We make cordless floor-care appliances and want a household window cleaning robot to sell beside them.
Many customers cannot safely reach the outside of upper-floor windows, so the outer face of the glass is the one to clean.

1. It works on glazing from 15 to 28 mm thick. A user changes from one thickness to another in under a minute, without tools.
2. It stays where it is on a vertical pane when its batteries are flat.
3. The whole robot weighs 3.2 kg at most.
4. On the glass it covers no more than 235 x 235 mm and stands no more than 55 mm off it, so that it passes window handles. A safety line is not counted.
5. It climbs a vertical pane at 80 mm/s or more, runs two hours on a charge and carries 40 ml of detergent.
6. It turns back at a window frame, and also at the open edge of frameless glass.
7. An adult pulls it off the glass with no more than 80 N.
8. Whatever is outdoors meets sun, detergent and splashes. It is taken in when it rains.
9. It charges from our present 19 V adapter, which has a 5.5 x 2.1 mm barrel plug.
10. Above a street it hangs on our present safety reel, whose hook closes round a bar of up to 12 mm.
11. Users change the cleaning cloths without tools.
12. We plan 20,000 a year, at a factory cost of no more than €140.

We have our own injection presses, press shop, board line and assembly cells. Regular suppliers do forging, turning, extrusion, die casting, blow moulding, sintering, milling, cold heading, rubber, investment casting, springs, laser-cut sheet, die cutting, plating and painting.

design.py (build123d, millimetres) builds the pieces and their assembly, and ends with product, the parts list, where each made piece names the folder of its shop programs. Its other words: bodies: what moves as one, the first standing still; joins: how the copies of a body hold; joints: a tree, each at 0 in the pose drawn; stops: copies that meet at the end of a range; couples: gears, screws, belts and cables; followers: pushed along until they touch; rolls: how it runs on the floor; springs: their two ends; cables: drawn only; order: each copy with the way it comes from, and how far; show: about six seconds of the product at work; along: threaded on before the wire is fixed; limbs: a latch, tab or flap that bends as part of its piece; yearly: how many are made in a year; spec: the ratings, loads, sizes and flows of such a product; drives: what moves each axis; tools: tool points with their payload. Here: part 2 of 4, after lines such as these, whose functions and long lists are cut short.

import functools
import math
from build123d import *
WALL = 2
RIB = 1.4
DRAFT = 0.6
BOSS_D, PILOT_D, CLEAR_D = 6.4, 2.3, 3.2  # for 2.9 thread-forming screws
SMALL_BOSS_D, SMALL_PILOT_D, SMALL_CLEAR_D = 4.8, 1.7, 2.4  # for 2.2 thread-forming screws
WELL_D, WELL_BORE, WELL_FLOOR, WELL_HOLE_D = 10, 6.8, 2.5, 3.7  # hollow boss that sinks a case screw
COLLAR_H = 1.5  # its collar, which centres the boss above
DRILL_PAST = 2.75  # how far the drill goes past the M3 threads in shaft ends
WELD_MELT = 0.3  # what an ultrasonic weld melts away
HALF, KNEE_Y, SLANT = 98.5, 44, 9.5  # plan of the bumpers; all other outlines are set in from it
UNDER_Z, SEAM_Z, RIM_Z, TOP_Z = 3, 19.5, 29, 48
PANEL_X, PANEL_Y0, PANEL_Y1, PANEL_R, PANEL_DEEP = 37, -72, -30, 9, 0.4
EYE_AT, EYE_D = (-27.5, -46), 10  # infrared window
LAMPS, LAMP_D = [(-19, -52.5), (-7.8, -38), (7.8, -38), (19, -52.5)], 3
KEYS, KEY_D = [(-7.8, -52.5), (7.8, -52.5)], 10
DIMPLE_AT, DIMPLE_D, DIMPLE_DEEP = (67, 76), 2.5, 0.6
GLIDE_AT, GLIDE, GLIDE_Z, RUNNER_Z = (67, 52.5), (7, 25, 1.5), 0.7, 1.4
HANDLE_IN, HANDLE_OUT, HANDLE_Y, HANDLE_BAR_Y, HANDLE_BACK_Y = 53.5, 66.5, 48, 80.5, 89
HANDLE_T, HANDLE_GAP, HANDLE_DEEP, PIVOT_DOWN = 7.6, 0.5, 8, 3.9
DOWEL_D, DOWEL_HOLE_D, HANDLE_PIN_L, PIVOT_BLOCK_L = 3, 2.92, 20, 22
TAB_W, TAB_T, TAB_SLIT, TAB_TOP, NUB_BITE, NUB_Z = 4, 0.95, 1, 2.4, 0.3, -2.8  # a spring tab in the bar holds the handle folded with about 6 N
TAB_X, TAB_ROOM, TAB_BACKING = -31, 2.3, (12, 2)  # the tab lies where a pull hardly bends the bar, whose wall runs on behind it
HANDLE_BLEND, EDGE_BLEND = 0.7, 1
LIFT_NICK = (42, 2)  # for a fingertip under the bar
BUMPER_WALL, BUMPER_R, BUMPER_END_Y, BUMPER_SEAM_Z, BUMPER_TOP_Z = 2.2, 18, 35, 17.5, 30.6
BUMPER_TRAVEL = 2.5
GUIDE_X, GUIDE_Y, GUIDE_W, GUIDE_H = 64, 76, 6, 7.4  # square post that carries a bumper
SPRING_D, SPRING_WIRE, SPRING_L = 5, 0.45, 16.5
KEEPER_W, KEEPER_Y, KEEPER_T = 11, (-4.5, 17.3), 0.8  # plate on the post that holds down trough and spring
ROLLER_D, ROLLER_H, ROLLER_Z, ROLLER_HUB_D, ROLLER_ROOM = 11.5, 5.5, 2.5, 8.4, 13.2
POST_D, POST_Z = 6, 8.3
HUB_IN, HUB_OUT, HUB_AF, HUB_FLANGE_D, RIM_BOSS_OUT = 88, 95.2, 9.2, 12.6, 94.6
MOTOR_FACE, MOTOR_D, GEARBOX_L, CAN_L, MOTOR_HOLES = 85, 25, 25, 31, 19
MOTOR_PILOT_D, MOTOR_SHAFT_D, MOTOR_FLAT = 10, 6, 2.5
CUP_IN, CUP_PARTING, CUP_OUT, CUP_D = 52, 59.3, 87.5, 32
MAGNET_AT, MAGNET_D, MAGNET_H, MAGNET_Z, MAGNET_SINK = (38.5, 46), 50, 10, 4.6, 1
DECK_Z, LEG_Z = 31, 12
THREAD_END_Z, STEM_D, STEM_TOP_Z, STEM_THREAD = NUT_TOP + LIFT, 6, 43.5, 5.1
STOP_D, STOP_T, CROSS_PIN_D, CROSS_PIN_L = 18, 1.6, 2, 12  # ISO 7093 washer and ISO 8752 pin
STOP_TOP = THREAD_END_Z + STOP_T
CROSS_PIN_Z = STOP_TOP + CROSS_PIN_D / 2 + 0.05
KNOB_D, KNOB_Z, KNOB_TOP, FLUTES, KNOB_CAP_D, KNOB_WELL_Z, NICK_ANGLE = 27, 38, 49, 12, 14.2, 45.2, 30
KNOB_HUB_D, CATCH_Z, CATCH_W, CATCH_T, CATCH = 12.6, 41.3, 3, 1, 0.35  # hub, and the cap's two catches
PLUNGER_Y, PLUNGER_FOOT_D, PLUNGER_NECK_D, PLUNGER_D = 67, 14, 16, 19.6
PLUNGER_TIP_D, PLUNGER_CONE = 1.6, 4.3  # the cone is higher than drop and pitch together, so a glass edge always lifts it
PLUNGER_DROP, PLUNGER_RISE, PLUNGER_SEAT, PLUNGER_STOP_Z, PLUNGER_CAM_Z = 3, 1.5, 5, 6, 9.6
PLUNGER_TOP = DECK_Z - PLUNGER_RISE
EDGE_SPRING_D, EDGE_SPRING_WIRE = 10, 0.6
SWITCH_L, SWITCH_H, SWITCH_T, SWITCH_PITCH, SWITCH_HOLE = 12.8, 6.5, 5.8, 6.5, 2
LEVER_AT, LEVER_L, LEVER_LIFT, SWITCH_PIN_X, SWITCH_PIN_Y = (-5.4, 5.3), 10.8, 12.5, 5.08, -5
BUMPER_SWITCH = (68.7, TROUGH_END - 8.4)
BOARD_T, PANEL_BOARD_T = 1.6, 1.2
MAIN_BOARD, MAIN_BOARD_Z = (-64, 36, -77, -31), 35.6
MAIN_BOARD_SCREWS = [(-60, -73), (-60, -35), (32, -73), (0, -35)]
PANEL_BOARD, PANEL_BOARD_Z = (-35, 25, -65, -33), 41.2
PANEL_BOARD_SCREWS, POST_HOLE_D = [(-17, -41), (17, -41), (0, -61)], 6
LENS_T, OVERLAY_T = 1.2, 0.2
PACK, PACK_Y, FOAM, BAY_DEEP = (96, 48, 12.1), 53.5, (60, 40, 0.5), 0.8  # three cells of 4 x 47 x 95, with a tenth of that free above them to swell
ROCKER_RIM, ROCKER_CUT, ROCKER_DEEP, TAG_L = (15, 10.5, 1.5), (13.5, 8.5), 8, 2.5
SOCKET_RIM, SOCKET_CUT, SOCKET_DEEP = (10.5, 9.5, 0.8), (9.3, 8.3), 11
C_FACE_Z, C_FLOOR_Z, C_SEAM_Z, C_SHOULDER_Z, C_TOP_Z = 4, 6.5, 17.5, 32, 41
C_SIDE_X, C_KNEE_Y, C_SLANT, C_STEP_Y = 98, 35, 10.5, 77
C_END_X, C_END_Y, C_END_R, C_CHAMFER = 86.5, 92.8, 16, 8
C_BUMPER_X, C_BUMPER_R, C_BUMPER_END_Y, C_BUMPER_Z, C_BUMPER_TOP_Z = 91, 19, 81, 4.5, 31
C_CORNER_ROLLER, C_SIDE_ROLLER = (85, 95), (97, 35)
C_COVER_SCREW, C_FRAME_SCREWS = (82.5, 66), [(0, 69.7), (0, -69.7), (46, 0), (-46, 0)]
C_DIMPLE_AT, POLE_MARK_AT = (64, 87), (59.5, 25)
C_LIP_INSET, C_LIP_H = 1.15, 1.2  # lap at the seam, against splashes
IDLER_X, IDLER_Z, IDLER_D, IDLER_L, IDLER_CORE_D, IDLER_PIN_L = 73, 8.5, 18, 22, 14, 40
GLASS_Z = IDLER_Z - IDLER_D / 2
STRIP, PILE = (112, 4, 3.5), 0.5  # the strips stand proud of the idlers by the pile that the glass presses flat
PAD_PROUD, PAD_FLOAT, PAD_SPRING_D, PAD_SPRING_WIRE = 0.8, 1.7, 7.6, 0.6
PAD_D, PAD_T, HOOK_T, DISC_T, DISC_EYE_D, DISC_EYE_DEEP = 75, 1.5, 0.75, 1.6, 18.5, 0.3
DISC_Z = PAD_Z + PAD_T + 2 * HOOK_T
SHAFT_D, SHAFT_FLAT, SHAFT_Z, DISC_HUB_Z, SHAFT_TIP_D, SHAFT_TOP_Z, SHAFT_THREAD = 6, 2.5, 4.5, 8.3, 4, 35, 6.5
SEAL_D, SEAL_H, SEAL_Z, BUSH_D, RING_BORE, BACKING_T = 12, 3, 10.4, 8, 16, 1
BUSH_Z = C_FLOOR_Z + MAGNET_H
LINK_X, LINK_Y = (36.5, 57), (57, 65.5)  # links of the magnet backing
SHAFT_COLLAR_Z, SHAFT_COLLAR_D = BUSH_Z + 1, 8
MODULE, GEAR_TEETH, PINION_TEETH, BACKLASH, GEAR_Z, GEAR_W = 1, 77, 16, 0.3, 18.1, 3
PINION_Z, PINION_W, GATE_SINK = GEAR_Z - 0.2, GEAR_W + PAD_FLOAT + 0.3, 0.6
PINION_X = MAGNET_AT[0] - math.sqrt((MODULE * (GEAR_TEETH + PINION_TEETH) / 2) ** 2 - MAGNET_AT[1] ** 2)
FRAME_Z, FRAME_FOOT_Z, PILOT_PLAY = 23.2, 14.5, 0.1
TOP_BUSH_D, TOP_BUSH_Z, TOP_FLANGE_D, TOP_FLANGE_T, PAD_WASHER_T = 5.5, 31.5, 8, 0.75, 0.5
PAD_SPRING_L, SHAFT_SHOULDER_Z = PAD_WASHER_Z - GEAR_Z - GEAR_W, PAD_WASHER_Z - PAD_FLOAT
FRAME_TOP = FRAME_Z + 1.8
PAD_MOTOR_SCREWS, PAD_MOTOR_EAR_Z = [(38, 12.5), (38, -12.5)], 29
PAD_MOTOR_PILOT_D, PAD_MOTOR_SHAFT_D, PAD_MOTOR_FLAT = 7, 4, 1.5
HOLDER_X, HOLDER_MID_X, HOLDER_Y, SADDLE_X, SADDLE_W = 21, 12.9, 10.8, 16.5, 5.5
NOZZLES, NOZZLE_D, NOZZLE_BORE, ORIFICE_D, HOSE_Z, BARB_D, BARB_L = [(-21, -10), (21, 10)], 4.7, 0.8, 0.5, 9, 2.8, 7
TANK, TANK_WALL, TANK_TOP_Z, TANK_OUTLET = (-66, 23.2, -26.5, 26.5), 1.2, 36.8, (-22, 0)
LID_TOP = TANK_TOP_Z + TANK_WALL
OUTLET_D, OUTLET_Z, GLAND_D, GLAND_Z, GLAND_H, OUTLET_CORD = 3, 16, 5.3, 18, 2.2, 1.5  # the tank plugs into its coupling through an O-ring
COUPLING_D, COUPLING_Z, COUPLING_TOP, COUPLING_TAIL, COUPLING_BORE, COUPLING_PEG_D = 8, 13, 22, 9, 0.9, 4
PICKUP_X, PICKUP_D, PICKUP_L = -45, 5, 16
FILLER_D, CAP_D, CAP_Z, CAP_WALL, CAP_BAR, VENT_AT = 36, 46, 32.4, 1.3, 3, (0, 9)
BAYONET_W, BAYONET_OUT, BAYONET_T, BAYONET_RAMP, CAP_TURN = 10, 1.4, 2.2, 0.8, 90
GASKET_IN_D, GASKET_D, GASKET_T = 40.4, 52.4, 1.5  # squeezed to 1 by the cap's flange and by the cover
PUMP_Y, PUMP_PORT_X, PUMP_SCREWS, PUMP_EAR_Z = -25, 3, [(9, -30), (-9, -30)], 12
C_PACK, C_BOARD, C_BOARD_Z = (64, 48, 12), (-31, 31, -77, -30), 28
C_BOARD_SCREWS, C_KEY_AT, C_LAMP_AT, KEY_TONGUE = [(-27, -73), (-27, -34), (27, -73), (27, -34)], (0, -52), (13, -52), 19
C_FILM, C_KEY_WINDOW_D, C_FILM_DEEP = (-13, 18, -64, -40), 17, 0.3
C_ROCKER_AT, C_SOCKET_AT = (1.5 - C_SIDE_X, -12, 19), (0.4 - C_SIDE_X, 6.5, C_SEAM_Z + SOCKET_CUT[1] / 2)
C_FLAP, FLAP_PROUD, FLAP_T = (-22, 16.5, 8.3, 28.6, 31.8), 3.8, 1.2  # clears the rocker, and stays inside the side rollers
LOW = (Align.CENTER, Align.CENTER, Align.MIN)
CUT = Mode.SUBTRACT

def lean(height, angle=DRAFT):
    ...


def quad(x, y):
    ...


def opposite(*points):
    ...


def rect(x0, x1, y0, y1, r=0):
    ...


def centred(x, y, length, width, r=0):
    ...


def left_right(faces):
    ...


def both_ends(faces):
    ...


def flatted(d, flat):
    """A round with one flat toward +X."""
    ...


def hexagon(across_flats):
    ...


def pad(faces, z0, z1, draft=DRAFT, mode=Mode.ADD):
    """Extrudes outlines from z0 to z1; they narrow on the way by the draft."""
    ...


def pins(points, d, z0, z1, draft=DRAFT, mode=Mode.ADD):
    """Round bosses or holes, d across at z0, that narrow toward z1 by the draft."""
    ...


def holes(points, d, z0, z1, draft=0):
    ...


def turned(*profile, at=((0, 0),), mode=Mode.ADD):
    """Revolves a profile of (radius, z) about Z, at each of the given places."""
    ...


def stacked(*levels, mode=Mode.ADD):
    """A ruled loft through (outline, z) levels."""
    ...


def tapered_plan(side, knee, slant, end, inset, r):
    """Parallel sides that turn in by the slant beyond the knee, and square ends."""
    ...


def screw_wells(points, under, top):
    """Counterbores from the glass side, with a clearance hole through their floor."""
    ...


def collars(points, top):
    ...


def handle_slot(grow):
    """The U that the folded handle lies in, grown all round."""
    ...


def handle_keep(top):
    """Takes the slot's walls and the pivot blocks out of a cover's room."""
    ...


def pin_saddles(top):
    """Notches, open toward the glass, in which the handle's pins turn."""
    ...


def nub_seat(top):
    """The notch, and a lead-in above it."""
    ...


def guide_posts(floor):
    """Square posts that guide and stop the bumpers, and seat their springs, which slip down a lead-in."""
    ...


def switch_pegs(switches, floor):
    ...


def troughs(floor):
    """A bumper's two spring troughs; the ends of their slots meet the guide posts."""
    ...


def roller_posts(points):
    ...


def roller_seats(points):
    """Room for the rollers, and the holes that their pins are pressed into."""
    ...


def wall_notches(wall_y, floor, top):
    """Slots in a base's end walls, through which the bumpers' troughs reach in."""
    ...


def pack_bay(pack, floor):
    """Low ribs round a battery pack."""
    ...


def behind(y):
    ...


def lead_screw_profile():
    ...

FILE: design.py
@functools.cache
def make_lead_screw():  # M8
    """Its shoulder and the washer under its cross pin stop the nut, so that a forced knob loads no plastic but its own."""
    with BuildPart() as screw:
        turned(*lead_screw_profile())
        tapped_end(STEM_TOP_Z, -1, STEM_THREAD)
        with Locations((0, 0, CROSS_PIN_Z)):
            Cylinder(CROSS_PIN_D / 2, 2 * STEM_D, rotation=(0, 90, 0), mode=CUT)
    return screw.part


def tapped_end(face, way, depth):
    """A blind M3 hole in the end of a shaft."""
    thread, point = face + way * depth, face + way * (depth + DRILL_PAST)
    turned((0, face), (1.5, face), (1.5, thread), (1.25, thread), (1.25, point - way * 0.75), (0, point), mode=CUT)


@functools.cache
def make_knob():
    r, well, ceiling, foot = KNOB_D / 2, KNOB_CAP_D / 2, KNOB_TOP - WALL, STOP_TOP + 0.3
    with BuildPart() as knob:
        turned((0, KNOB_Z), (r, KNOB_Z), (r - 0.15, KNOB_TOP - 1.4), (r - 1.3, KNOB_TOP), (0, KNOB_TOP))
        holes([(p.position.X, p.position.Y) for p in PolarLocations(r + 3.2, FLUTES, 180 / FLUTES)], 8, KNOB_TOP, KNOB_Z, DRAFT)
        turned((0, KNOB_Z), (r - 2.5, KNOB_Z), (r - 2.65, ceiling), (well + 1.5, ceiling), (well + 1.4, CATCH_Z), (0, CATCH_Z), mode=CUT)
        pins([(0, 0)], KNOB_HUB_D, CATCH_Z, foot)
        holes([(0, 0)], STEM_D + 0.35, foot, STEM_TOP_Z, DRAFT)
        pad(centred(0, 0, 2 * KNOB_HUB_D, CROSS_PIN_D + 0.2), foot, CROSS_PIN_Z + 1.4, mode=CUT)  # drives the cross pin
        turned((0, KNOB_WELL_Z), (well, KNOB_WELL_Z), (well, KNOB_TOP - 1), (well + 0.2, KNOB_TOP), (0, KNOB_TOP), mode=CUT)
        holes([(0, 0)], CLEAR_D, STEM_TOP_Z, KNOB_WELL_Z)
        inside = well - CATCH_T - CATCH - 0.3
        with BuildSketch() as slots:  # for the cap's catches
            add(both_ends(rect(-CATCH_W / 2 - 0.3, CATCH_W / 2 + 0.3, inside, well + 1)))
            Circle(well, mode=Mode.INTERSECT)
        pad(slots.faces(), CATCH_Z, KNOB_WELL_Z, 0, CUT)
        pad(both_ends(rect(-CATCH_W / 2 - 0.4, CATCH_W / 2 + 0.4, inside - 0.1, well + 1)), foot, CATCH_Z, mode=CUT)
        pad(centred(well - 0.1, 0, 2, 2.6), KNOB_TOP, KNOB_TOP - 1.9, 0, CUT)  # nick for prising the cap out
    return knob.part


@functools.cache
def make_knob_cap():
    r, top, ledge = KNOB_CAP_D / 2 - 0.1, KNOB_TOP + 0.2, CATCH_Z - 0.05
    under, barb = top - 1.2, KNOB_CAP_D / 2 + CATCH
    with BuildPart() as catches:
        turned((r - CATCH_T - 0.1, under), (r, under), (r + 0.06, ledge), (barb, ledge - 0.3), (barb, ledge - 0.5), (r - 0.2, ledge - 1.7), (r - CATCH_T + 0.06, ledge - 1.7))
        pad(centred(0, 0, CATCH_W, 3 * KNOB_CAP_D), under, ledge - 2, mode=Mode.INTERSECT)
    with BuildPart() as cap:
        turned((0, top), (0, under), (r - 1.3, under), (r - 1.2, KNOB_WELL_Z), (r - 0.3, KNOB_WELL_Z), (r, KNOB_WELL_Z + 0.6), (r, top - 0.8), (r - 0.4, top - 0.2), (r - 2, top))
        pad(centred(0, 0, CATCH_W + 2, 3 * KNOB_CAP_D), KNOB_WELL_Z, under, mode=CUT)
        add(catches.part)
    return cap.part


def handle_bow(inset, front):
    with BuildSketch() as sketch:
        add(rect(inset - HANDLE_OUT, HANDLE_OUT - inset, front, HANDLE_BACK_Y - HANDLE_Y - inset))
        fillet(sketch.vertices().group_by(Axis.Y)[-1], 5 - inset)
        add(rect(-HANDLE_IN - inset, HANDLE_IN + inset, -20, HANDLE_BAR_Y - HANDLE_Y + inset, 4.5 + inset), mode=CUT)
    return sketch.faces()


@functools.cache
def make_handle():
    """Built round its pivot axis."""
    r, back, bar = HANDLE_T / 2, HANDLE_BACK_Y - HANDLE_Y, HANDLE_BAR_Y - HANDLE_Y
    with BuildPart() as handle:
        pad(handle_bow(0, -r - 1), 0, r, 1)
        pad(handle_bow(0, -r - 1), 0, -r, 1)
        with BuildSketch(Plane.YZ):
            Circle(r)
            Polygon((0, -r), (back + 1, -r), (back + 1, r - 3.5), (back - 2.5, r), (0, r), align=None)
        extrude(amount=HANDLE_OUT + 1, both=True, mode=Mode.INTERSECT)
        fillet([e for e in handle.edges().filter_by_position(Axis.Z, r - 0.01, r + 0.01) if 1 < e.center().Y < back - 3], HANDLE_BLEND)
        pad(handle_bow(2.3, 4.5), -r, r - 2.2, 1, CUT)
        pad(left_right(centred(40, bar + 1.2, 8, 1.6)), -r, PIVOT_DOWN - HANDLE_DEEP, 0)  # feet
        pad(centred(0, back - 1.2, LIFT_NICK[0], 4), -r, LIFT_NICK[1] - r, 0, CUT)
        root, nub = TAB_TOP, HANDLE_GAP + NUB_BITE
        pad(centred(TAB_X, bar + 3, *TAB_BACKING), r - 2.2, -r, 1)
        pad(centred(TAB_X, bar, TAB_W + 2 * TAB_SLIT, 2 * TAB_ROOM), -r, root, 1, CUT)
        with BuildSketch(Plane.YZ.offset(TAB_X)):
            Polygon((bar + lean(root, 1), root), (bar, NUB_Z + 0.1 + nub), (bar - nub, NUB_Z + 0.1), (bar - nub, NUB_Z - 0.1), (bar + 0.1, -r), (bar + TAB_T, -r), (bar + TAB_T + 0.12, root), align=None)
        extrude(amount=TAB_W / 2, both=True)
        Cylinder(DOWEL_HOLE_D / 2, 2 * HANDLE_OUT + 2, rotation=(0, 90, 0), mode=CUT)
    return handle.part


@functools.cache
def make_edge_plunger():
    foot, neck, body, stop = PLUNGER_FOOT_D / 2, PLUNGER_NECK_D / 2, PLUNGER_D / 2, PLUNGER_STOP_Z + PLUNGER_DROP
    cam, seat = PLUNGER_CAM_Z, EDGE_SPRING_D / 2 + 0.2
    with BuildPart() as plunger:
        turned((0, 0), (PLUNGER_TIP_D / 2, 0), (foot - 0.05, PLUNGER_CONE), (foot, stop), (neck, stop), (neck, cam), (body, cam + PLUNGER_DROP), (body - 0.17, PLUNGER_TOP - 0.5), (body - 0.55, PLUNGER_TOP),
               (body - 1.7, PLUNGER_TOP), (body - 1.9, cam + PLUNGER_DROP + 0.6), (seat + 0.1, cam - 0.3), (seat, PLUNGER_SEAT), (seat - 1.2, PLUNGER_SEAT), (0.5, 2), (0, 2))
    return plunger.part


def coil(d, wire, length):
    with BuildPart() as spring:
        Cylinder(d / 2, length, align=LOW)
        Cylinder(d / 2 - wire, length, align=LOW, mode=CUT)
    return spring.part


@functools.cache
def make_bumper_spring():
    return coil(SPRING_D, SPRING_WIRE, SPRING_L)


@functools.cache
def make_plunger_spring():
    return coil(EDGE_SPRING_D, EDGE_SPRING_WIRE, DECK_Z - PLUNGER_SEAT)


@functools.cache
def make_pad_spring():
    return coil(PAD_SPRING_D, PAD_SPRING_WIRE, PAD_SPRING_L)


@functools.cache
def make_overlay():  # a film: it is pressed in over the two switches
    with BuildPart() as overlay:
        pad(rect(0.2 - PANEL_X, PANEL_X - 0.2, PANEL_Y0 + 0.2, PANEL_Y1 - 0.2, PANEL_R - 0.2), 0, OVERLAY_T, 0)
        holes([EYE_AT], EYE_D + 0.2, 0, OVERLAY_T)
        holes(LAMPS, LAMP_D, 0, OVERLAY_T)
    return overlay.part


@functools.cache
def make_lens_plate():
    """Infrared window and four light pipes on one smoked plate."""
    ceiling = TOP_Z - WALL
    with BuildPart() as lens:
        pad(rect(PANEL_BOARD[0], PANEL_BOARD[1] - 2, -58, -34.5, 3), ceiling - LENS_T, ceiling, 0)
        pins(LAMPS, LAMP_D - 0.2, ceiling, TOP_Z, 0)
        r = EYE_D / 2
        turned((0, ceiling), (r, ceiling), (r, TOP_Z), (r - 1.5, TOP_Z + 0.4), (0, TOP_Z + 0.5), at=[EYE_AT])
        holes([EYE_AT], EYE_D - 2.4, ceiling - LENS_T, TOP_Z - 0.9, 1)
        pad(rect(KEYS[0][0] - 5.5, KEYS[1][0] + 5.5, -60, KEYS[0][1] + 5, 1), ceiling - LENS_T, ceiling, 0, CUT)
    return lens.part


def bare_board(outline, screws, thickness, passes=()):
    with BuildPart() as board:
        pad(rect(*outline, 2), 0, thickness, 0)
        holes(screws, SMALL_CLEAR_D, 0, thickness)
        if passes:
            holes(passes, POST_HOLE_D, 0, thickness)
    return board.part


@functools.cache
def make_main_board():
    return bare_board(MAIN_BOARD, MAIN_BOARD_SCREWS, BOARD_T, PANEL_BOARD_SCREWS)


@functools.cache
def make_panel_board():
    return bare_board(PANEL_BOARD, PANEL_BOARD_SCREWS, PANEL_BOARD_T)


@functools.cache
def make_battery_foam():
    with BuildPart() as foam:
        pad(centred(0, 0, *FOAM[:2], 3), 0, FOAM[2], 0)
    return foam.part


# ================================================================ cleaning unit
def cleaner_sides(inset):
    return tapered_plan(C_SIDE_X, C_KNEE_Y, C_SLANT, C_STEP_Y, inset, 0)


def cleaner_ends(inset):
    return centred(0, 0, 2 * (C_END_X - inset), 2 * (C_END_Y - inset), C_END_R - inset)


def cleaner_body(*levels):
    """The wide middle and the narrower, round-cornered ends, through (inset, z) levels."""
    stacked(*[(cleaner_ends(inset), z) for inset, z in levels])
    for (a, z0), (b, z1) in zip(levels, levels[1:]):
        (inset, wide), narrow = ((a, z0), z1) if a < b else ((b, z1), z0)
        pad(cleaner_sides(inset), wide, narrow, math.degrees(math.atan(abs(b - a) / abs(z1 - z0))))


def holder_outline(grow):
    tip = 2.6 + grow / 2
    right = [(HOLDER_MID_X + grow / 2, -HOLDER_Y - grow), (HOLDER_X + min(grow, 0.2), -tip - grow), (HOLDER_X + min(grow, 0.2), tip + grow), (HOLDER_MID_X + grow / 2, HOLDER_Y + grow)]
    with BuildSketch() as sketch:
        Polygon(*right, *[(-x, -y) for x, y in right], align=None)
        fillet(sketch.vertices(), 2.5 + grow)
    return sketch.faces()


def side_notch(at, width, reach, x0, x1, mode=CUT):
    """A notch in the switch side of the cleaner, from the seam to the height reach."""
    pad(rect(x0, x1 + lean(reach - C_SEAM_Z), at[1] - width / 2, at[1] + width / 2), C_SEAM_Z, reach, mode=mode)


def rocker_notches(way):
    """Half of the rocker's recess and cut-out: the base's (-1) or the cover's (1)."""
    x, _, z = C_ROCKER_AT
    with BuildPart() as notches:
        side_notch(C_ROCKER_AT, 16, z + way * 9.5, -C_SIDE_X - 0.6, x, Mode.ADD)
        side_notch(C_ROCKER_AT, ROCKER_CUT[1] + 0.2, z + way * ROCKER_CUT[0] / 2, x - 0.5, x + 3.5, Mode.ADD)
        if way > 0:
            side_notch(C_SOCKET_AT, SOCKET_CUT[0] + 0.1, C_SEAM_Z + SOCKET_CUT[1], -C_SIDE_X - 0.6, x + 3.5, Mode.ADD)
            side_notch((0, 0), 53, z + 8.5, -C_SIDE_X - 0.6, C_SOCKET_AT[0], Mode.ADD)  # field for the label
        else:
            side_notch(C_SOCKET_AT, SOCKET_RIM[0] + 1, C_SEAM_Z - 1, -C_SIDE_X - 0.6, C_SOCKET_AT[0], Mode.ADD)
    return notches.part


def cleaner_notches():
    return wall_notches(C_END_Y, C_FLOOR_Z, C_SEAM_Z + C_LIP_H + 0.5)


def seam_lip():
    """The base's half of the lap; it stops beside the rocker and the socket."""
    top = C_SEAM_Z + C_LIP_H
    with BuildPart() as lip:
        for inset, mode in ((C_LIP_INSET, Mode.ADD), (WALL, CUT)):
            for outline in (cleaner_ends, cleaner_sides):
                pad(outline(inset), C_SEAM_Z, top, 0, mode)
        pad(rect(-HALF, 0, -28.4, 28.4), C_SEAM_Z, top, 0, CUT)
    return lip.part


def frame_pilots():
    """Collars for two of the frame's legs, one round and one a slot: they line up the upper bushes with the lower ones."""
    (round_one, slotted), top = C_FRAME_SCREWS[:2], FRAME_FOOT_Z + COLLAR_H
    bore = BOSS_D - 2 * lean(FRAME_Z - top) + PILOT_PLAY
    pins([round_one, slotted], WELL_D - 0.6, FRAME_FOOT_Z, top, 0)
    holes([round_one], bore, top, FRAME_FOOT_Z, DRAFT)
    with BuildSketch(mode=Mode.PRIVATE) as slot:
        with Locations(slotted):
            SlotOverall(bore + 0.6, bore, rotation=90)
    pad(slot.faces(), top, FRAME_FOOT_Z, mode=CUT)


@functools.cache
def make_cleaner_base():
    discs, corners, posts = quad(*MAGNET_AT), quad(*C_COVER_SCREW), quad(*C_SIDE_ROLLER)
    scallops = quad(C_CORNER_ROLLER[0], C_CORNER_ROLLER[1] - BUMPER_TRAVEL)
    foot = lean(C_SEAM_Z - C_FLOOR_Z)
    with BuildPart() as room:
        cleaner_body((WALL + foot, C_FLOOR_Z), (WALL, C_SEAM_Z))
        holes(posts + scallops, ROLLER_ROOM + 3.4, C_FLOOR_Z, POST_Z + 1.6, DRAFT)
        holes(posts, POST_D + 0.4, POST_Z, C_SEAM_Z, DRAFT)
        pad(rect(-HALF, C_ROCKER_AT[0] + 1.6, C_ROCKER_AT[1] - 10, C_ROCKER_AT[1] + 9), C_FLOOR_Z, C_SEAM_Z, mode=CUT)
    with BuildPart() as base:
        cleaner_body((2.4, C_FACE_Z), (foot, C_FLOOR_Z), (0, C_SEAM_Z))
        pins(posts, POST_D, C_SEAM_Z, POST_Z)
        add(room.part, mode=CUT)
        add(seam_lip())
        add([cleaner_notches(), rocker_notches(-1)], mode=CUT)
        holes(discs, PAD_D + 1, C_FACE_Z, DISC_Z + DISC_T + PAD_FLOAT + 0.2)
        turned((MAGNET_D / 2 + 0.15, C_FLOOR_Z), (MAGNET_D / 2 + 1.7, C_FLOOR_Z), (MAGNET_D / 2 + 1.6, BUSH_Z - 3), (MAGNET_D / 2 + 0.3, BUSH_Z - 3), at=discs)
        pins(discs, RING_BORE - 0.4, C_FLOOR_Z, BUSH_Z)
        seal, bush, step = SEAL_D / 2, BUSH_D / 2, SEAL_Z + SEAL_H
        turned((0, C_FACE_Z), (seal + 0.2, C_FACE_Z), (seal + 0.1, SEAL_Z - 0.4), (seal, SEAL_Z), (seal, step), (bush, step), (bush, BUSH_Z), (0, BUSH_Z), at=discs, mode=CUT)
        for points, top in ((corners, C_SEAM_Z), (C_FRAME_SCREWS, FRAME_FOOT_Z)):
            pins(points, WELL_D - 0.3, C_FLOOR_Z, top)
            screw_wells(points, C_FACE_Z, top)
        collars(corners, C_SEAM_Z)
        frame_pilots()
        guide_posts(C_FLOOR_Z)
        switch_pegs(quad(*BUMPER_SWITCH), C_FLOOR_Z)
        pins([TANK_OUTLET], COUPLING_PEG_D, C_FLOOR_Z, C_FLOOR_Z + 3.5)
        pins(opposite(POLE_MARK_AT), DIMPLE_D, C_FLOOR_Z, C_FLOOR_Z + 0.8, 0)  # witness marks
        pins(PUMP_SCREWS, SMALL_BOSS_D, C_FLOOR_Z, PUMP_EAR_Z)
        holes(PUMP_SCREWS, SMALL_PILOT_D, C_FLOOR_Z - 0.3, PUMP_EAR_Z)
        pad(both_ends([Pos(IDLER_X, 0) * f for f in holder_outline(0.15)]), C_FACE_Z, C_FLOOR_Z, 0, CUT)
        holes(NOZZLES, NOZZLE_D + 0.1, C_FACE_Z, C_FLOOR_Z)
        turned((2.3, C_FLOOR_Z), (3.7, C_FLOOR_Z), (3.55, PINION_Z - 0.5), (2.45, PINION_Z - 0.5), at=[(PINION_X, 0)])  # keeps the pinion on its shaft
        holes(quad(*C_DIMPLE_AT), DIMPLE_D, C_FACE_Z, C_FACE_Z + DIMPLE_DEEP)
        holes(scallops, ROLLER_ROOM - 0.4, 1, POST_Z, DRAFT)
        roller_seats(posts)
    return base.part


def notch_tabs():
    """They close the base's notches above the spring keepers."""
    return both_ends(left_right(rect(GUIDE_X - KEEPER_W / 2 - 0.2, GUIDE_X + KEEPER_W / 2 + 0.2, C_END_Y - WALL + 0.1, C_END_Y - 0.1)))


def cleaner_cover_room():
    ceiling = C_TOP_Z - WALL
    with BuildPart() as room:
        cleaner_body((WALL, C_SEAM_Z), (WALL + lean(C_SHOULDER_Z - C_SEAM_Z), C_SHOULDER_Z - 0.7), (C_CHAMFER + 0.9, ceiling))
        for outline in (cleaner_ends, cleaner_sides):
            pad(outline(C_LIP_INSET - 0.1), C_SEAM_Z, C_SEAM_Z + C_LIP_H + 0.1, 0)
        pad(notch_tabs(), C_SEAM_Z + C_LIP_H + 0.1, C_SEAM_Z, mode=CUT)
        handle_keep(C_TOP_Z)
        pad(rect(-HALF, C_ROCKER_AT[0] + 1.6, -28, 28), ceiling, C_SEAM_Z, mode=CUT)
        holes(quad(*C_COVER_SCREW), BOSS_D + 2 * lean(ceiling - C_SEAM_Z), ceiling, C_SEAM_Z, DRAFT)  # screw bosses
    return room.part


@functools.cache
def make_cleaner_cover():
    ceiling = C_TOP_Z - WALL
    with BuildPart() as cover:
        cleaner_body((0, C_SEAM_Z), (lean(C_SHOULDER_Z - C_SEAM_Z), C_SHOULDER_Z), (C_CHAMFER, C_TOP_Z))
        add(cleaner_cover_room(), mode=CUT)
        pad(notch_tabs(), C_SEAM_Z + C_LIP_H + 0.1, C_FLOOR_Z + GUIDE_H + KEEPER_T + 0.3)
        pad(handle_slot(0), C_TOP_Z, C_TOP_Z - HANDLE_DEEP, mode=CUT)
        nub_seat(C_TOP_Z)
        pad(rect(*C_FILM, 4), C_TOP_Z, C_TOP_Z - C_FILM_DEEP, 0, CUT)
        add([pin_saddles(C_TOP_Z), rocker_notches(1)], mode=CUT)
        for point, d in (((0, 0), CAP_D + 0.8), (C_KEY_AT, C_KEY_WINDOW_D), (C_LAMP_AT, LAMP_D + 0.2)):
            holes([point], d, ceiling, C_TOP_Z)
        holes(quad(*C_COVER_SCREW), PILOT_D + 0.1, C_SEAM_Z, ceiling - 2.5, DRAFT)
    return cover.part


@functools.cache
def make_cleaner_frame():
    discs, (x0, x1, y0, y1) = quad(*MAGNET_AT), TANK
    with BuildPart() as frame:
        with BuildSketch(Plane.XY.offset(FRAME_Z)) as outline:
            add(rect(-48, 48, -56, 56) + rect(-35, 35, -78, 80) + rect(x0 - 2.5, 51, y0 - 3, y1 + 3))
            fillet(outline.vertices(), 1.4)
        extrude(amount=FRAME_TOP - FRAME_Z)
        room, top = TOP_FLANGE_D / 2 + 0.2, TOP_BUSH_Z + 3.4  # towers for the pad springs and the upper bushes
        turned((0, FRAME_TOP), (room + 1.45, FRAME_TOP), (room + 1.35, TOP_BUSH_Z + 1.5), (room + 0.3, TOP_BUSH_Z + 1.5), (room + 0.25, top), (0, top), at=discs)
        turned((0, FRAME_Z), (room + 0.5, FRAME_Z), (room + 0.1, FRAME_Z + 0.5), (room, TOP_BUSH_Z), (TOP_BUSH_D / 2, TOP_BUSH_Z), (TOP_BUSH_D / 2, top), (0, top), at=discs, mode=CUT)
        leg = BOSS_D / 2 - lean(FRAME_Z - FRAME_FOOT_Z - 0.4)
        turned((0, FRAME_FOOT_Z), (leg - 0.4, FRAME_FOOT_Z), (leg, FRAME_FOOT_Z + 0.4), (BOSS_D / 2, FRAME_Z), (0, FRAME_Z), at=C_FRAME_SCREWS)
        holes(C_FRAME_SCREWS, PILOT_D + 0.1, FRAME_FOOT_Z, FRAME_Z + 0.4, DRAFT)
        pack_bay(C_PACK, FRAME_TOP)
        off = 0.3 + RIB / 2
        pad([f for y in (y0 - off, y1 + off) for f in centred(-36, y, 24, RIB)] + centred(x0 - off, 0, RIB, 30) + [f for y in (-20, 20) for f in centred(x1 + off, y, RIB, 8)], FRAME_TOP, FRAME_TOP + 4)
        for points, top in ((C_BOARD_SCREWS, C_BOARD_Z), (PAD_MOTOR_SCREWS, PAD_MOTOR_EAR_Z)):
            pins(points, SMALL_BOSS_D, FRAME_TOP, top)
            holes(points, SMALL_PILOT_D + 0.08, top, FRAME_Z, DRAFT)
        holes([(PINION_X, 0)], PAD_MOTOR_PILOT_D + 0.1, FRAME_Z, FRAME_TOP)
        holes([TANK_OUTLET], GLAND_D + 1.4, FRAME_Z, FRAME_TOP)
    return frame.part


def cleaner_bumper_plan(inset):
    return centred(0, 0, 2 * (C_BUMPER_X - inset), 2 * (HALF - inset), C_BUMPER_R - inset)


def cleaner_rollers():
    return [(side * C_CORNER_ROLLER[0], C_CORNER_ROLLER[1]) for side in (1, -1)]


@functools.cache
def make_cleaner_bumper():
    with BuildPart() as bumper:
        pad(cleaner_bumper_plan(0), C_SEAM_Z, C_BUMPER_TOP_Z)
        pad(cleaner_bumper_plan(0), C_SEAM_Z, C_BUMPER_Z)
        roller_posts(cleaner_rollers())
        pad(cleaner_bumper_plan(BUMPER_WALL - 0.1), C_BUMPER_TOP_Z, C_BUMPER_Z, mode=CUT)
        pad(behind(C_BUMPER_END_Y + 0.2), C_BUMPER_TOP_Z, C_BUMPER_Z, mode=CUT)
        pad(centred(0, HALF - 0.2 - STRIP[1] / 2, *STRIP[:2]), C_BUMPER_Z, GLASS_Z - PILE + STRIP[2], 0)  # foot for the edge strip
        troughs(C_FLOOR_Z)
        roller_seats(cleaner_rollers())
    return bumper.part


@functools.cache
def make_edge_strip():
    with BuildPart() as strip:
        pad(centred(0, 0, *STRIP[:2], 1), 0, STRIP[2], 0)
    return strip.part


@functools.cache
def make_pad_disc():
    r, top, eye, floor = PAD_D / 2, DISC_Z + DISC_T, DISC_EYE_D / 2, DISC_Z + DISC_EYE_DEEP
    with BuildPart() as disc:
        turned((1.6, floor + 1.8), (3.4, floor), (eye - 0.3, floor), (eye, DISC_Z), (r, DISC_Z), (r, top - 0.4), (r - 0.4, top), (5.2, top), (5, DISC_HUB_Z), (1.6, DISC_HUB_Z))
        pad(flatted(SHAFT_D + 0.15, SHAFT_FLAT + 0.08), DISC_HUB_Z, SHAFT_Z, mode=CUT)
    return disc.part


@functools.cache
def make_microfibre_pad():
    with BuildPart() as cloth:
        Cylinder(PAD_D / 2, PAD_T, align=LOW)
        holes([(0, 0)], DISC_EYE_D, 0, PAD_T)
    return cloth.part


def pad_shaft_profile():
    r, tip, collar, shoulder = SHAFT_D / 2 - 0.02, SHAFT_TIP_D / 2 - 0.02, SHAFT_COLLAR_D / 2, SHAFT_SHOULDER_Z
    return [(0, SHAFT_Z), (r - 0.3, SHAFT_Z), (r, SHAFT_Z + 0.3), (r, SHAFT_COLLAR_Z), (collar, SHAFT_COLLAR_Z), (collar, GEAR_Z), (r, GEAR_Z), (r, shoulder - 0.3), (r - 0.3, shoulder), (tip, shoulder), (tip, SHAFT_TOP_Z - 0.4), (tip - 0.4, SHAFT_TOP_Z), (0, SHAFT_TOP_Z)]


@functools.cache
def make_pad_shaft():
    with BuildPart() as shaft:
        turned(*pad_shaft_profile())
        for z0, z1 in ((SHAFT_Z, DISC_HUB_Z + 0.2), (GEAR_Z, SHAFT_TOP_Z)):
            pad(rect(SHAFT_FLAT, SHAFT_D, -SHAFT_D, SHAFT_D), z0, z1, 0, CUT)
        tapped_end(SHAFT_Z, 1, SHAFT_THREAD)
    return shaft.part


def spur_outline(teeth):
    """Involute teeth of 20 degrees, one of them on +X."""
    pitch, angle = MODULE * teeth / 2, math.radians(20)
    base, root, tip = pitch * math.cos(angle), pitch - 1.25 * MODULE, pitch + MODULE

    def flank(r, side, tooth):
        roll = math.acos(min(base / r, 1))
        half = (math.pi * MODULE - BACKLASH) / (4 * pitch) + math.tan(angle) - angle - math.tan(roll) + roll
        turn = 2 * math.pi * tooth / teeth + side * half
        return r * math.cos(turn), r * math.sin(turn)

    start = max(base, root)
    with BuildSketch() as sketch:
        with BuildLine():
            for tooth in range(teeth):
                for side in (-1, 1):
                    ThreePointArc(*[flank(r, side, tooth) for r in (start, pitch, tip)])
                    if start > root:
                        Line(flank(root, side, tooth), flank(start, side, tooth))
                Line(flank(tip, -1, tooth), flank(tip, 1, tooth))
                Line(flank(root, 1, tooth), flank(root, -1, tooth + 1))
        make_face()
    return sketch.faces()


@functools.cache
def make_pad_gear():
    rim, hub, deep = MODULE * GEAR_TEETH / 2 - 4, SHAFT_D / 2 + 2.2, 0.6
    with BuildPart() as gear:
        pad(spur_outline(GEAR_TEETH), 0, GEAR_W, 0)
        for face, floor in ((0, deep), (GEAR_W, GEAR_W - deep)):
            turned((hub, face), (rim, face), (rim - 0.3, floor), (hub + 0.3, floor), mode=CUT)
        pad(flatted(SHAFT_D - 0.1, SHAFT_FLAT - 0.03), 0, GEAR_W, 0, CUT)
        pad(flatted(SHAFT_D + 0.52, SHAFT_FLAT + 0.28), 0, 0.4, 45, CUT)
    return gear.part

@functools.cache
def make_pinion():  # wide enough for the gears' float
    with BuildPart() as pinion:
        pad(spur_outline(PINION_TEETH), 0, PINION_W, 0)
        turned((3.8, 0), (5.3, 0), (5.15, PINION_W - 2.4), (3.95, PINION_W - 2.4), mode=CUT)
        holes([(0, 0)], 10.4, PINION_W, PINION_W - GATE_SINK, 10)  # sinks the gate's vestige clear of the motor
        pad(flatted(PAD_MOTOR_SHAFT_D - 0.04, PAD_MOTOR_FLAT - 0.02), 0, PINION_W, 0, CUT)
    return pinion.part


def idler_blank(mode=Mode.ADD):
    r, end = IDLER_CORE_D / 2, IDLER_L / 2
    turned((0, -end), (r, -end), (r + 0.15, -1), (r + 0.7, -1), (r + 0.7, 1), (r + 0.15, 1), (r, end), (0, end), mode=mode)


@functools.cache
def make_idler_core():
    r, end = IDLER_CORE_D / 2, IDLER_L / 2
    with BuildPart() as core:
        idler_blank()
        for side in (1, -1):
            turned((3, side * end), (r - 1.4, side * end), (r - 1.55, side), (3.15, side), mode=CUT)
            holes([(0, 0)], DOWEL_D + 0.36, side * end, 0, DRAFT)
    return core.part


@functools.cache
def make_idler_tread():
    with BuildPart() as tread:
        Cylinder(IDLER_D / 2, IDLER_L)
        chamfer(tread.edges().filter_by(GeomType.CIRCLE), 0.8)
        idler_blank(CUT)
    return tread.part


@functools.cache
def make_idler_holder():
    mouth, axis, inner = C_FACE_Z - 0.5, IDLER_Z, IDLER_L / 2 + 0.3
    with BuildPart() as holder:
        pad(holder_outline(0), C_FLOOR_Z, mouth, 0)
        pad(holder_outline(1), C_FLOOR_Z, C_FLOOR_Z + 1.4, 0)
        pad(holder_outline(0), C_FLOOR_Z + 1.4, axis + 3.2)
        pad(centred(0, 0, 2 * HOLDER_MID_X - 0.3, 2 * HOLDER_Y - 0.1, 1), axis + 3.2, IDLER_D + 2)
        pad(centred(0, 0, 2 * (inner + lean(axis - mouth)), IDLER_D + 1.1), mouth, IDLER_D + 0.6, mode=CUT)
        with BuildSketch() as tips:
            Polygon((HOLDER_MID_X, -8.6), (HOLDER_X - 2.2, -2.4), (HOLDER_X - 2.2, 2.4), (HOLDER_MID_X, 8.6), align=None)
        pad(left_right(tips.faces()), mouth, axis + 1.9, mode=CUT)
        pad(left_right(rect(HOLDER_MID_X - 0.5, SADDLE_X, -SADDLE_W / 2, SADDLE_W / 2, 0.4)), axis + 1.9, mouth)
        pad(left_right(rect(inner - 1, SADDLE_X - 1.3, -1.35, 1.35)), mouth, axis, mode=CUT)
        with Locations((0, 0, axis)):
            Cylinder(DOWEL_HOLE_D / 2, 2 * HOLDER_X + 2, rotation=(0, 90, 0), mode=CUT)
    return holder.part


def barb(length, bore):
    """Hose tail along +Z."""
    r = BARB_D / 2
    with BuildPart() as tail:
        turned((bore / 2, 0), (r, 0), (r, length - 2), (r + 0.2, length - 2), (r, length), (bore / 2, length))
    return tail.part


def nozzle_blank():
    r = NOZZLE_D / 2
    with BuildPart() as nozzle:
        turned((0, C_FACE_Z - 0.2), (r - 0.3, C_FACE_Z - 0.2), (r, C_FACE_Z + 0.2), (r, C_FLOOR_Z), (r + 0.5, C_FLOOR_Z), (r + 0.55, HOSE_Z), (r + 0.1, HOSE_Z + 1.6), (0, HOSE_Z + 1.6))
        add(Location((2, 0, HOSE_Z), (0, 90, 0)) * barb(BARB_L - 2, NOZZLE_BORE))
        with Locations((-0.6, 0, HOSE_Z)):
            Cylinder(NOZZLE_BORE / 2, BARB_L + 1, rotation=(0, 90, 0), align=LOW, mode=CUT)
        turned((0, C_FACE_Z - 0.2), (0.9, C_FACE_Z - 0.2), (0.5, C_FACE_Z + 1.6), (0, C_FACE_Z + 1.6), mode=CUT)
    return nozzle.part


@functools.cache
def make_nozzle():
    with BuildPart() as nozzle:
        add(nozzle_blank())
        holes([(0, 0)], ORIFICE_D, C_FACE_Z, HOSE_Z)
    return nozzle.part


def tank_outline(inset):
    x0, x1, y0, y1 = TANK
    return rect(x0 + inset, x1 - inset, y0 + inset, y1 - inset, 5 - inset)


@functools.cache
def make_tank():  # 41 ml with the cap in
    floor, tip, step, spigot = FRAME_TOP + TANK_WALL, OUTLET_Z, GLAND_Z + GLAND_H, OUTLET_D / 2
    with BuildPart() as tank:
        pad(tank_outline(0), TANK_TOP_Z, FRAME_TOP)
        pad(tank_outline(TANK_WALL), TANK_TOP_Z, floor, mode=CUT)
        turned((0, FRAME_TOP), (GLAND_D / 2 - 0.05, FRAME_TOP), (GLAND_D / 2 - 0.11, step), (spigot, step), (spigot, tip + 0.8), (spigot - 0.3, tip), (0, tip), at=[TANK_OUTLET])
        turned((0, tip), (0.5, tip), (0.57, FRAME_Z - 0.4), (0.85, FRAME_Z), (1.1, floor), (0, floor), at=[TANK_OUTLET], mode=CUT)  # its taper grips the pickup hose
    return tank.part


@functools.cache
def make_tank_coupling():
    r, gland, bore, peg = COUPLING_D / 2, GLAND_D / 2, OUTLET_D / 2 + 0.15, COUPLING_PEG_D / 2 + 0.05
    with BuildPart() as coupling:
        turned((peg, C_FLOOR_Z), (r - 0.1, C_FLOOR_Z), (r, COUPLING_Z), (r - 0.1, COUPLING_TOP), (gland + 0.5, COUPLING_TOP), (gland + 0.03, COUPLING_TOP - 0.9), (gland, GLAND_Z), (bore, GLAND_Z),
               (bore - 0.07, COUPLING_Z - 0.8), (0, COUPLING_Z - 0.8), (0, COUPLING_Z - 2.4), (peg - 0.045, COUPLING_Z - 2.4))
        add(Location((3, 0, COUPLING_Z), (0, 90, 0)) * barb(COUPLING_TAIL - 3, COUPLING_BORE))
        with Locations((0, 0, COUPLING_Z)):
            Cylinder(COUPLING_BORE / 2, COUPLING_TAIL, rotation=(0, 90, 0), align=LOW, mode=CUT)
    return coupling.part


@functools.cache
def make_tank_lid():
    """The filler is a plain hole at the tank's highest level, so that no air is trapped; the cap's lugs pass its two notches."""
    r, lug = FILLER_D / 2, FILLER_D / 2 + BAYONET_OUT
    with BuildPart() as lid:
        pad(tank_outline(0), TANK_TOP_Z, LID_TOP, 0)
        pins([(0, 0)], GASKET_D + 0.2, TANK_TOP_Z, LID_TOP, 0)
        with BuildPart(mode=Mode.PRIVATE) as ridge:  # energy director of the ultrasonic weld, as moulded
            stacked((tank_outline(0.4), TANK_TOP_Z), (tank_outline(0.58), TANK_TOP_Z - WELD_MELT))
            stacked((tank_outline(0.8), TANK_TOP_Z), (tank_outline(0.62), TANK_TOP_Z - WELD_MELT), mode=CUT)
        add(ridge.part)
        pad(tank_outline(TANK_WALL + 0.1), TANK_TOP_Z, TANK_TOP_Z - 1.5, 0)
        pad(tank_outline(2 * TANK_WALL), TANK_TOP_Z, TANK_TOP_Z - 1.5, 0, CUT)
        with BuildSketch(mode=Mode.PRIVATE) as stops:  # they end the cap's turn both ways
            Circle(lug + 0.2)
            Circle(r + 0.3, mode=CUT)
            add(both_ends(rect(BAYONET_W / 2 + 0.03, FILLER_D, BAYONET_W / 2 + 0.03, FILLER_D)), mode=Mode.INTERSECT)
        pad(stops.faces(), TANK_TOP_Z, TANK_TOP_Z - BAYONET_T, 0)
        holes([(0, 0)], FILLER_D, TANK_TOP_Z, LID_TOP)
        with BuildSketch(mode=Mode.PRIVATE) as notches:
            Circle(lug + 0.3)
            Rectangle(2 * FILLER_D, BAYONET_W + 0.8, mode=Mode.INTERSECT)
        pad(notches.faces(), TANK_TOP_Z, LID_TOP, 0, CUT)
    return lid.part


@functools.cache
def make_tank_cap():
    """A quarter turn by its bar draws the flange down on the gasket; open, it lifts out freely."""
    plug, seat, top, catch = FILLER_D / 2 - 0.2, C_TOP_Z - WALL, C_TOP_Z - 0.1, TANK_TOP_Z - 0.02
    with BuildPart() as lugs:
        with BuildSketch(Plane.XZ):
            half = BAYONET_W / 2
            Polygon((-half, catch - BAYONET_T), (half, catch - BAYONET_T), (half, catch - BAYONET_RAMP), (0, catch), (-half, catch), align=None)
        lug = extrude(amount=-FILLER_D)
        add(lug.rotate(Axis.Z, 180))
        pins([(0, 0)], FILLER_D + 2 * BAYONET_OUT, CAP_Z, seat, 0, Mode.INTERSECT)
    with BuildPart() as cap:
        turned((0, CAP_Z), (plug - 0.6, CAP_Z), (plug - 0.08, CAP_Z + 0.6), (plug, seat), (CAP_D / 2, seat), (CAP_D / 2, top - 0.5), (CAP_D / 2 - 0.5, top), (0, top))
        add(lugs.part)
        holes([(0, 0)], 2 * (plug - CAP_WALL), top, CAP_Z + CAP_WALL, 1)
        pad(centred(0, 0, 2 * plug - CAP_WALL, CAP_BAR), CAP_Z + CAP_WALL, top, 1)  # finger bar
        holes([VENT_AT], 1, CAP_Z, CAP_Z + CAP_WALL)
    return cap.part


@functools.cache
def make_filler_gasket():  # closed-cell EPDM
    with BuildPart() as gasket:
        pins([(0, 0)], GASKET_D, 0, GASKET_T, 0)
        holes([(0, 0)], GASKET_IN_D, 0, GASKET_T)
    return gasket.part


def backing_outline():
    x, y = MAGNET_AT
    with BuildSketch() as sketch:
        with Locations(*quad(x, y)):
            Circle(MAGNET_D / 2)
        add(left_right(rect(*LINK_X, -y, y)) + both_ends(rect(-x, x, *LINK_Y)))
        fillet([v for v in sketch.vertices() if abs(abs(v.Y) - y) > 1], 2)
    return sketch.faces()


def backing_holes():
    return [(p, RING_BORE) for p in quad(*MAGNET_AT)] + [(p, BOSS_D + 1.6) for p in C_FRAME_SCREWS[2:]]


@functools.cache
def make_magnet_backing():
    """Closes the flux between the four magnets, and makes one stiff raft of them and the floor that they are bonded to."""
    with BuildPart() as backing:
        pad(backing_outline(), 0, BACKING_T, 0)
        for at, d in backing_holes():
            holes([at], d, 0, BACKING_T)
    return backing.part


@functools.cache
def make_cleaner_key():  # a key on a springy tongue, and the lamp's light pipe
    ceiling, (x, y) = C_TOP_Z - WALL, C_KEY_AT
    with BuildPart() as key:
        pad(rect(x - KEY_TONGUE - 5, C_LAMP_AT[0] + 5, y - 11, y + 11, 3), ceiling - 1.1, ceiling, 0)
        pad(rect(x - KEY_TONGUE, x + 7.5, y - 7.5, y + 7.5, 1), ceiling - 1.1, ceiling, 0, CUT)
        pad(rect(x - KEY_TONGUE - 1, x - KEY_D / 2 + 0.3, y - 2.5, y + 2.5), ceiling - 1.1, ceiling, 0)
        r, tip = KEY_D / 2, C_BOARD_Z + BOARD_T + 5.3
        turned((0, tip), (0.9, tip), (1, ceiling + 0.5), (r - 0.8, ceiling + 0.5), (r - 0.7, ceiling - 1.1), (r + 0.5, ceiling - 1.1), (r + 0.5, ceiling), (r + 0.4, C_TOP_Z - 0.7), (r, C_TOP_Z - 0.3), (0, C_TOP_Z - 0.3), at=[C_KEY_AT])
        pins([C_LAMP_AT], LAMP_D, ceiling, C_TOP_Z - 0.1, 1)
    return key.part


@functools.cache
def make_key_film():  # keeps water out of the key's window
    x0, x1, y0, y1 = C_FILM
    with BuildPart() as film:
        pad(rect(x0 + 0.2, x1 - 0.2, y0 + 0.2, y1 - 0.2, 3.8), 0, OVERLAY_T, 0)
        holes([C_LAMP_AT], LAMP_D + 0.2, 0, OVERLAY_T)
    return film.part


@functools.cache
def make_socket_flap():
    """Keeps splashes off rocker and socket; a finger lifts it by its edge toward the glass."""
    (y0, y1, low, hinge, top), skin, back = C_FLAP, C_SIDE_X + FLAP_PROUD, 1 - C_SIDE_X
    with BuildPart() as flap:
        pad(rect(-skin, back - 0.5, y0, y1), low, top, 0)
        chamfer(flap.edges().filter_by(Axis.Y).sort_by(Axis.X)[:2], 0.6)
        pad(rect(-C_SIDE_X - 0.1, back, y0 - 1, y1 + 1), low - 1, hinge, 0, CUT)
        pad(cleaner_sides(0), C_SEAM_Z, C_SHOULDER_Z, mode=CUT)  # the band above the hinge is glued to the cover
        pad(rect(FLAP_T - skin, back, y0 + FLAP_T, y1 - FLAP_T), low + FLAP_T, hinge, 0, CUT)
        pad(rect(FLAP_T - skin, back, y0 - 1, y1 + 1), hinge - 1, hinge, 0, CUT)  # parts the rims from the band, so that the flap bends there
    return flap.part


@functools.cache
def make_cleaner_board():
    return bare_board(C_BOARD, C_BOARD_SCREWS, BOARD_T)


# ================================================================ bought parts
def cross_recess(top, size):
    for length, width in ((size, size / 4), (size / 4, size)):
        pad(centred(0, 0, length, width), top, top - size / 2.5, 0, CUT)


@functools.cache
def pan_screw(d, length, head_d, head_h, pointed):
    tip = (0.1 * d, 0.8 * d) if pointed else (0.38 * d, 0.12 * d)
    with BuildPart() as screw:
        turned((0, -length), (tip[0], -length), (d / 2, tip[1] - length), (d / 2, 0), (head_d / 2, 0), (head_d / 2, 0.55 * head_h), (0.32 * head_d, head_h), (0, head_h))
        cross_recess(head_h, d)
    return screw.part


@functools.cache
def countersunk_screw(d, length):
    with BuildPart() as screw:
        turned((0, -length), (0.4 * d, -length), (d / 2, 0.1 * d - length), (d / 2, -0.62 * d), (1.12 * d, 0), (0, 0))
        pad(hexagon(0.65 * d), 0, -0.45 * d, 0, CUT)
    return screw.part


def make_disc_screw():  # ISO 7046 M3 x 8
    with BuildPart() as screw:
        turned((0, -8), (1.2, -8), (1.5, -7.7), (1.5, -1.65), (2.75, -0.4), (2.75, 0), (0, 0))
        cross_recess(0, 3)
    return screw.part


@functools.cache
def grooved_pin(length, start, end):
    with BuildPart() as pin:
        Cylinder(DOWEL_D / 2, length, align=LOW)
        chamfer(pin.edges().filter_by(GeomType.CIRCLE), 0.3)
        pad([f.rotate(Axis.Z, angle) for angle in (30, 150, 270) for f in centred(DOWEL_D / 2, 0, 0.6, 0.3)], start, end, 0, CUT)
    return pin.part


@functools.cache
def ring(bore, d, height, edge=0):
    with BuildPart() as part:
        Cylinder(d / 2, height, align=LOW)
        Cylinder(bore / 2, height, align=LOW, mode=CUT)
        if edge:
            chamfer(part.edges().filter_by(GeomType.CIRCLE), edge)
    return part.part


@functools.cache
def flanged_bush(bore, d, flange, thick):
    """4 long; the flange stands on z = 0."""
    with BuildPart() as bush:
        turned((bore / 2 + 0.02, thick - 0.3), (bore / 2 + 0.3, thick), (flange / 2, thick), (flange / 2, 0), (d / 2, 0), (d / 2, thick - 3.5), (d / 2 - 0.3, thick - 4), (bore / 2 + 0.02, thick - 4))
    return bush.part


def make_lip_seal():
    with BuildPart() as seal:
        turned((SEAL_D / 2, 0), (SEAL_D / 2, SEAL_H), (SHAFT_D / 2 + 0.6, SEAL_H), (SHAFT_D / 2 - 0.04, 1), (SHAFT_D / 2 + 0.7, 0.4), (SHAFT_D / 2 + 1.3, SEAL_H - 1), (SEAL_D / 2 - 1, SEAL_H - 1), (SEAL_D / 2 - 1, 0))
    return seal.part


def make_outlet_ring():
    with BuildPart() as o_ring:
        Torus((OUTLET_D + OUTLET_CORD) / 2, OUTLET_CORD / 2)
    return o_ring.part


def make_glide():
    width, length, thick = GLIDE
    with BuildPart() as glide:
        stacked((centred(0, 0, width - 2, length - 2, 1.5), 0), (centred(0, 0, width, length, 2.5), RUNNER_Z - GLIDE_Z), (centred(0, 0, width, length, 2.5), thick))
    return glide.part


def make_vent_membrane():
    with BuildPart() as membrane:
        pins([(0, 0)], 8, 0, -0.3, 0)
    return membrane.part


def make_drive_magnet():
    with BuildPart() as magnet:
        turned((3.4, MAGNET_SINK), (3.4, 0), (MAGNET_D / 2 - 0.5, 0), (MAGNET_D / 2, 0.5), (MAGNET_D / 2, MAGNET_H), (1.7, MAGNET_H), (1.7, 1.68 + MAGNET_SINK))
    return magnet.part


def make_wheel_motor():
    back = MOTOR_FACE - GEARBOX_L - CAN_L
    with BuildPart() as motor:
        r, bore = MOTOR_D / 2, MOTOR_SHAFT_D / 2 + 0.03
        turned((0, back - 2), (3.2, back - 2), (3.2, back), (r - 0.8, back), (r - 0.3, back + 0.5), (r - 0.3, back + CAN_L), (r, back + CAN_L), (r, MOTOR_FACE - 0.5), (r - 0.5, MOTOR_FACE), (MOTOR_PILOT_D / 2, MOTOR_FACE), (MOTOR_PILOT_D / 2, CUP_OUT), (bore, CUP_OUT), (bore, MOTOR_FACE - 8), (0, MOTOR_FACE - 8))
        holes(opposite((0, MOTOR_HOLES / 2)), 3, MOTOR_FACE - 5, MOTOR_FACE)
        pad(both_ends(centred(0, 8, 2.4, 0.5)), back, back - 2.5, 0)  # solder tags
    return motor.part


def make_wheel_motor_shaft():
    with BuildPart() as shaft:
        pins([(0, 0)], MOTOR_SHAFT_D, MOTOR_FACE - 7.95, HUB_IN, 0)
        pad(flatted(MOTOR_SHAFT_D, MOTOR_FLAT), HUB_IN, HUB_OUT - 0.3, 0)
        holes([(0, 0)], 2.5, HUB_OUT - 7.3, HUB_OUT)
    return shaft.part


def make_pad_motor():
    with BuildPart() as motor:
        pad(rect(PINION_X - 8, 52, -9, 9, 2), FRAME_TOP, FRAME_TOP + 11.4, 0)
        pad(centred(PAD_MOTOR_SCREWS[0][0], 0, 6, 31, 2), PAD_MOTOR_EAR_Z, PAD_MOTOR_EAR_Z + 1.8, 0)
        with BuildSketch(Plane.YZ.offset(52)):
            with Locations((0, FRAME_TOP + 6)):
                Circle(10.2)
                Rectangle(21, 15.4, mode=Mode.INTERSECT)
        extrude(amount=30)
        pad([f for y in (-7, 7) for f in centred(83, y, 2.4, 0.5)], FRAME_TOP + 5, FRAME_TOP + 7, 0)  # solder tags
        pins([(PINION_X, 0)], PAD_MOTOR_PILOT_D, FRAME_TOP, FRAME_Z, 0)
        holes([(PINION_X, 0)], PAD_MOTOR_SHAFT_D + 0.06, FRAME_Z, FRAME_TOP + 8)
        holes(PAD_MOTOR_SCREWS, SMALL_CLEAR_D, PAD_MOTOR_EAR_Z, PAD_MOTOR_EAR_Z + 2)
    return motor.part


def make_pad_motor_shaft():
    with BuildPart() as shaft:
        pins([(0, 0)], PAD_MOTOR_SHAFT_D, PINION_Z + PINION_W, FRAME_TOP + 7.95, 0)
        pad(flatted(PAD_MOTOR_SHAFT_D, PAD_MOTOR_FLAT), PINION_Z, PINION_Z + PINION_W, 0)
    return shaft.part


def make_pump():
    with BuildPart() as pump:
        pad(rect(-6, 6, PUMP_Y - 14, PUMP_Y, 1), C_FLOOR_Z, C_FLOOR_Z + 11, 0)
        pad(centred(0, PUMP_SCREWS[0][1], 23, 5, 2), PUMP_EAR_Z, PUMP_EAR_Z + 1.6, 0)
        with Locations(Location((0, PUMP_Y - 14, C_FLOOR_Z + 5.7), (90, 0, 0))):
            Cylinder(5.2, 17, align=LOW)
        pad(left_right(centred(3, PUMP_Y - 32, 0.4, 2.4)), 11, 13, 0)  # solder tags
        add([Location((x, PUMP_Y, HOSE_Z), (-90, 0, 0)) * barb(5, 1) for x in (PUMP_PORT_X, -PUMP_PORT_X)])
        holes(PUMP_SCREWS, SMALL_CLEAR_D, PUMP_EAR_Z, PUMP_EAR_Z + 2)
    return pump.part


def make_hose_tee():
    with BuildPart() as tee:
        pins([(0, 0)], 4.4, C_FLOOR_Z, HOSE_Z + 2, 0)
        for angle in (0, 180, 270):
            add(Rot(0, 0, angle) * Location((1.5, 0, HOSE_Z), (0, 90, 0)) * barb(4.5, 1))
    return tee.part


def make_pickup_weight():
    with BuildPart() as weight:
        r = PICKUP_D / 2
        turned((0.35, 0), (0.65, 0), (0.65, 3), (r - 0.5, 3), (r, 3.5), (r, PICKUP_L - 1), (r - 1, PICKUP_L), (0.35, PICKUP_L))
    return weight.part


def make_cross_pin():
    with BuildPart() as pin:
        Cylinder(CROSS_PIN_D / 2, CROSS_PIN_L)
        chamfer(pin.edges().filter_by(GeomType.CIRCLE), 0.25)
        Cylinder(CROSS_PIN_D / 2 - 0.4, CROSS_PIN_L, mode=CUT)
        Box(0.2, CROSS_PIN_D, CROSS_PIN_L, align=(Align.CENTER, Align.MIN, Align.CENTER), mode=CUT)
    return pin.part


def battery_pack(size, ear=None):
    with BuildPart() as pack:
        Box(*size, align=LOW)
        fillet(pack.edges().filter_by(Axis.Y), 2.5)
        if ear:
            pad(rect(-size[0] / 2, ear[0] - size[0] / 2, -size[1] / 2, -size[1] / 2 - ear[1]), 1.5, 1.5 + ear[2], 0)
    return pack.part


def make_microswitch():
    with BuildPart() as case:
        pad(rect(-SWITCH_L / 2, SWITCH_L / 2, -1.5, SWITCH_H - 1.5, 0.4), 0, SWITCH_T, 0)
        holes(opposite((SWITCH_PITCH / 2, 0)), SWITCH_HOLE, 0, SWITCH_T)
        pad(rect(-2.75, -0.25, 2.2, 5), 2.05, 3.75, 0, CUT)
        pad(rect(LEVER_AT[0] - 0.9, LEVER_AT[0] + 0.9, 4.6, LEVER_AT[1] + 0.8), 0.6, 5.2, 0)
        holes([LEVER_AT], 1.3, 1.25, 4.55)
        pad(rect(LEVER_AT[0], LEVER_AT[0] + 1, 5, 6.2), 1.25, 4.55, 0, CUT)
        pad([f for x in (-SWITCH_PIN_X, 0, SWITCH_PIN_X) for f in rect(x - 0.25, x + 0.25, SWITCH_PIN_Y, -1.5)], 2.3, 3.5, 0)
    return case.part


def make_microswitch_lever():
    with BuildPart() as lever:
        pins([LEVER_AT], 1.2, 1.3, 4.5, 0)
        pad([Pos(*LEVER_AT) * Rot(0, 0, LEVER_LIFT) * f for f in rect(0, LEVER_L, -0.15, 0.15)], 1.3, 4.5, 0)
        pad(rect(-2.3, -0.7, 4, 6.05), 2.2, 3.6, 0)
    return lever.part


def snap_wedges(half, panel):
    with BuildPart() as wedges:
        with BuildSketch(Plane.XZ):
            Polygon((half - 0.3, -panel), (half + 0.45, -panel - 0.1), (half - 0.3, -panel - 4.5), align=None)
            mirror(about=Plane.YZ)
        extrude(amount=1.8, both=True)
    return wedges.part


def make_rocker_housing():
    length, width = ROCKER_CUT
    with BuildPart() as housing:
        pad(centred(0, 0, *ROCKER_RIM[:2], 1), 0, ROCKER_RIM[2], 0)
        pad(centred(0, 0, length - 0.3, width - 0.3), 0, -ROCKER_DEEP, 0)
        add(snap_wedges(length / 2, WALL + 0.05))
        pad(centred(0, 0, length - 2.3, width - 1.7), ROCKER_RIM[2], -4, 0, CUT)
        with Locations((0, 0, ROCKER_RIM[2] / 2)):
            Cylinder(0.65, width - 0.8, rotation=(90, 0, 0), mode=CUT)
        pad([f for x in (-4.5, 0, 4.5) for f in centred(x, 0, 0.8, 2.4)], -ROCKER_DEEP, -ROCKER_DEEP - TAG_L, 0)  # rear tags
    return housing.part
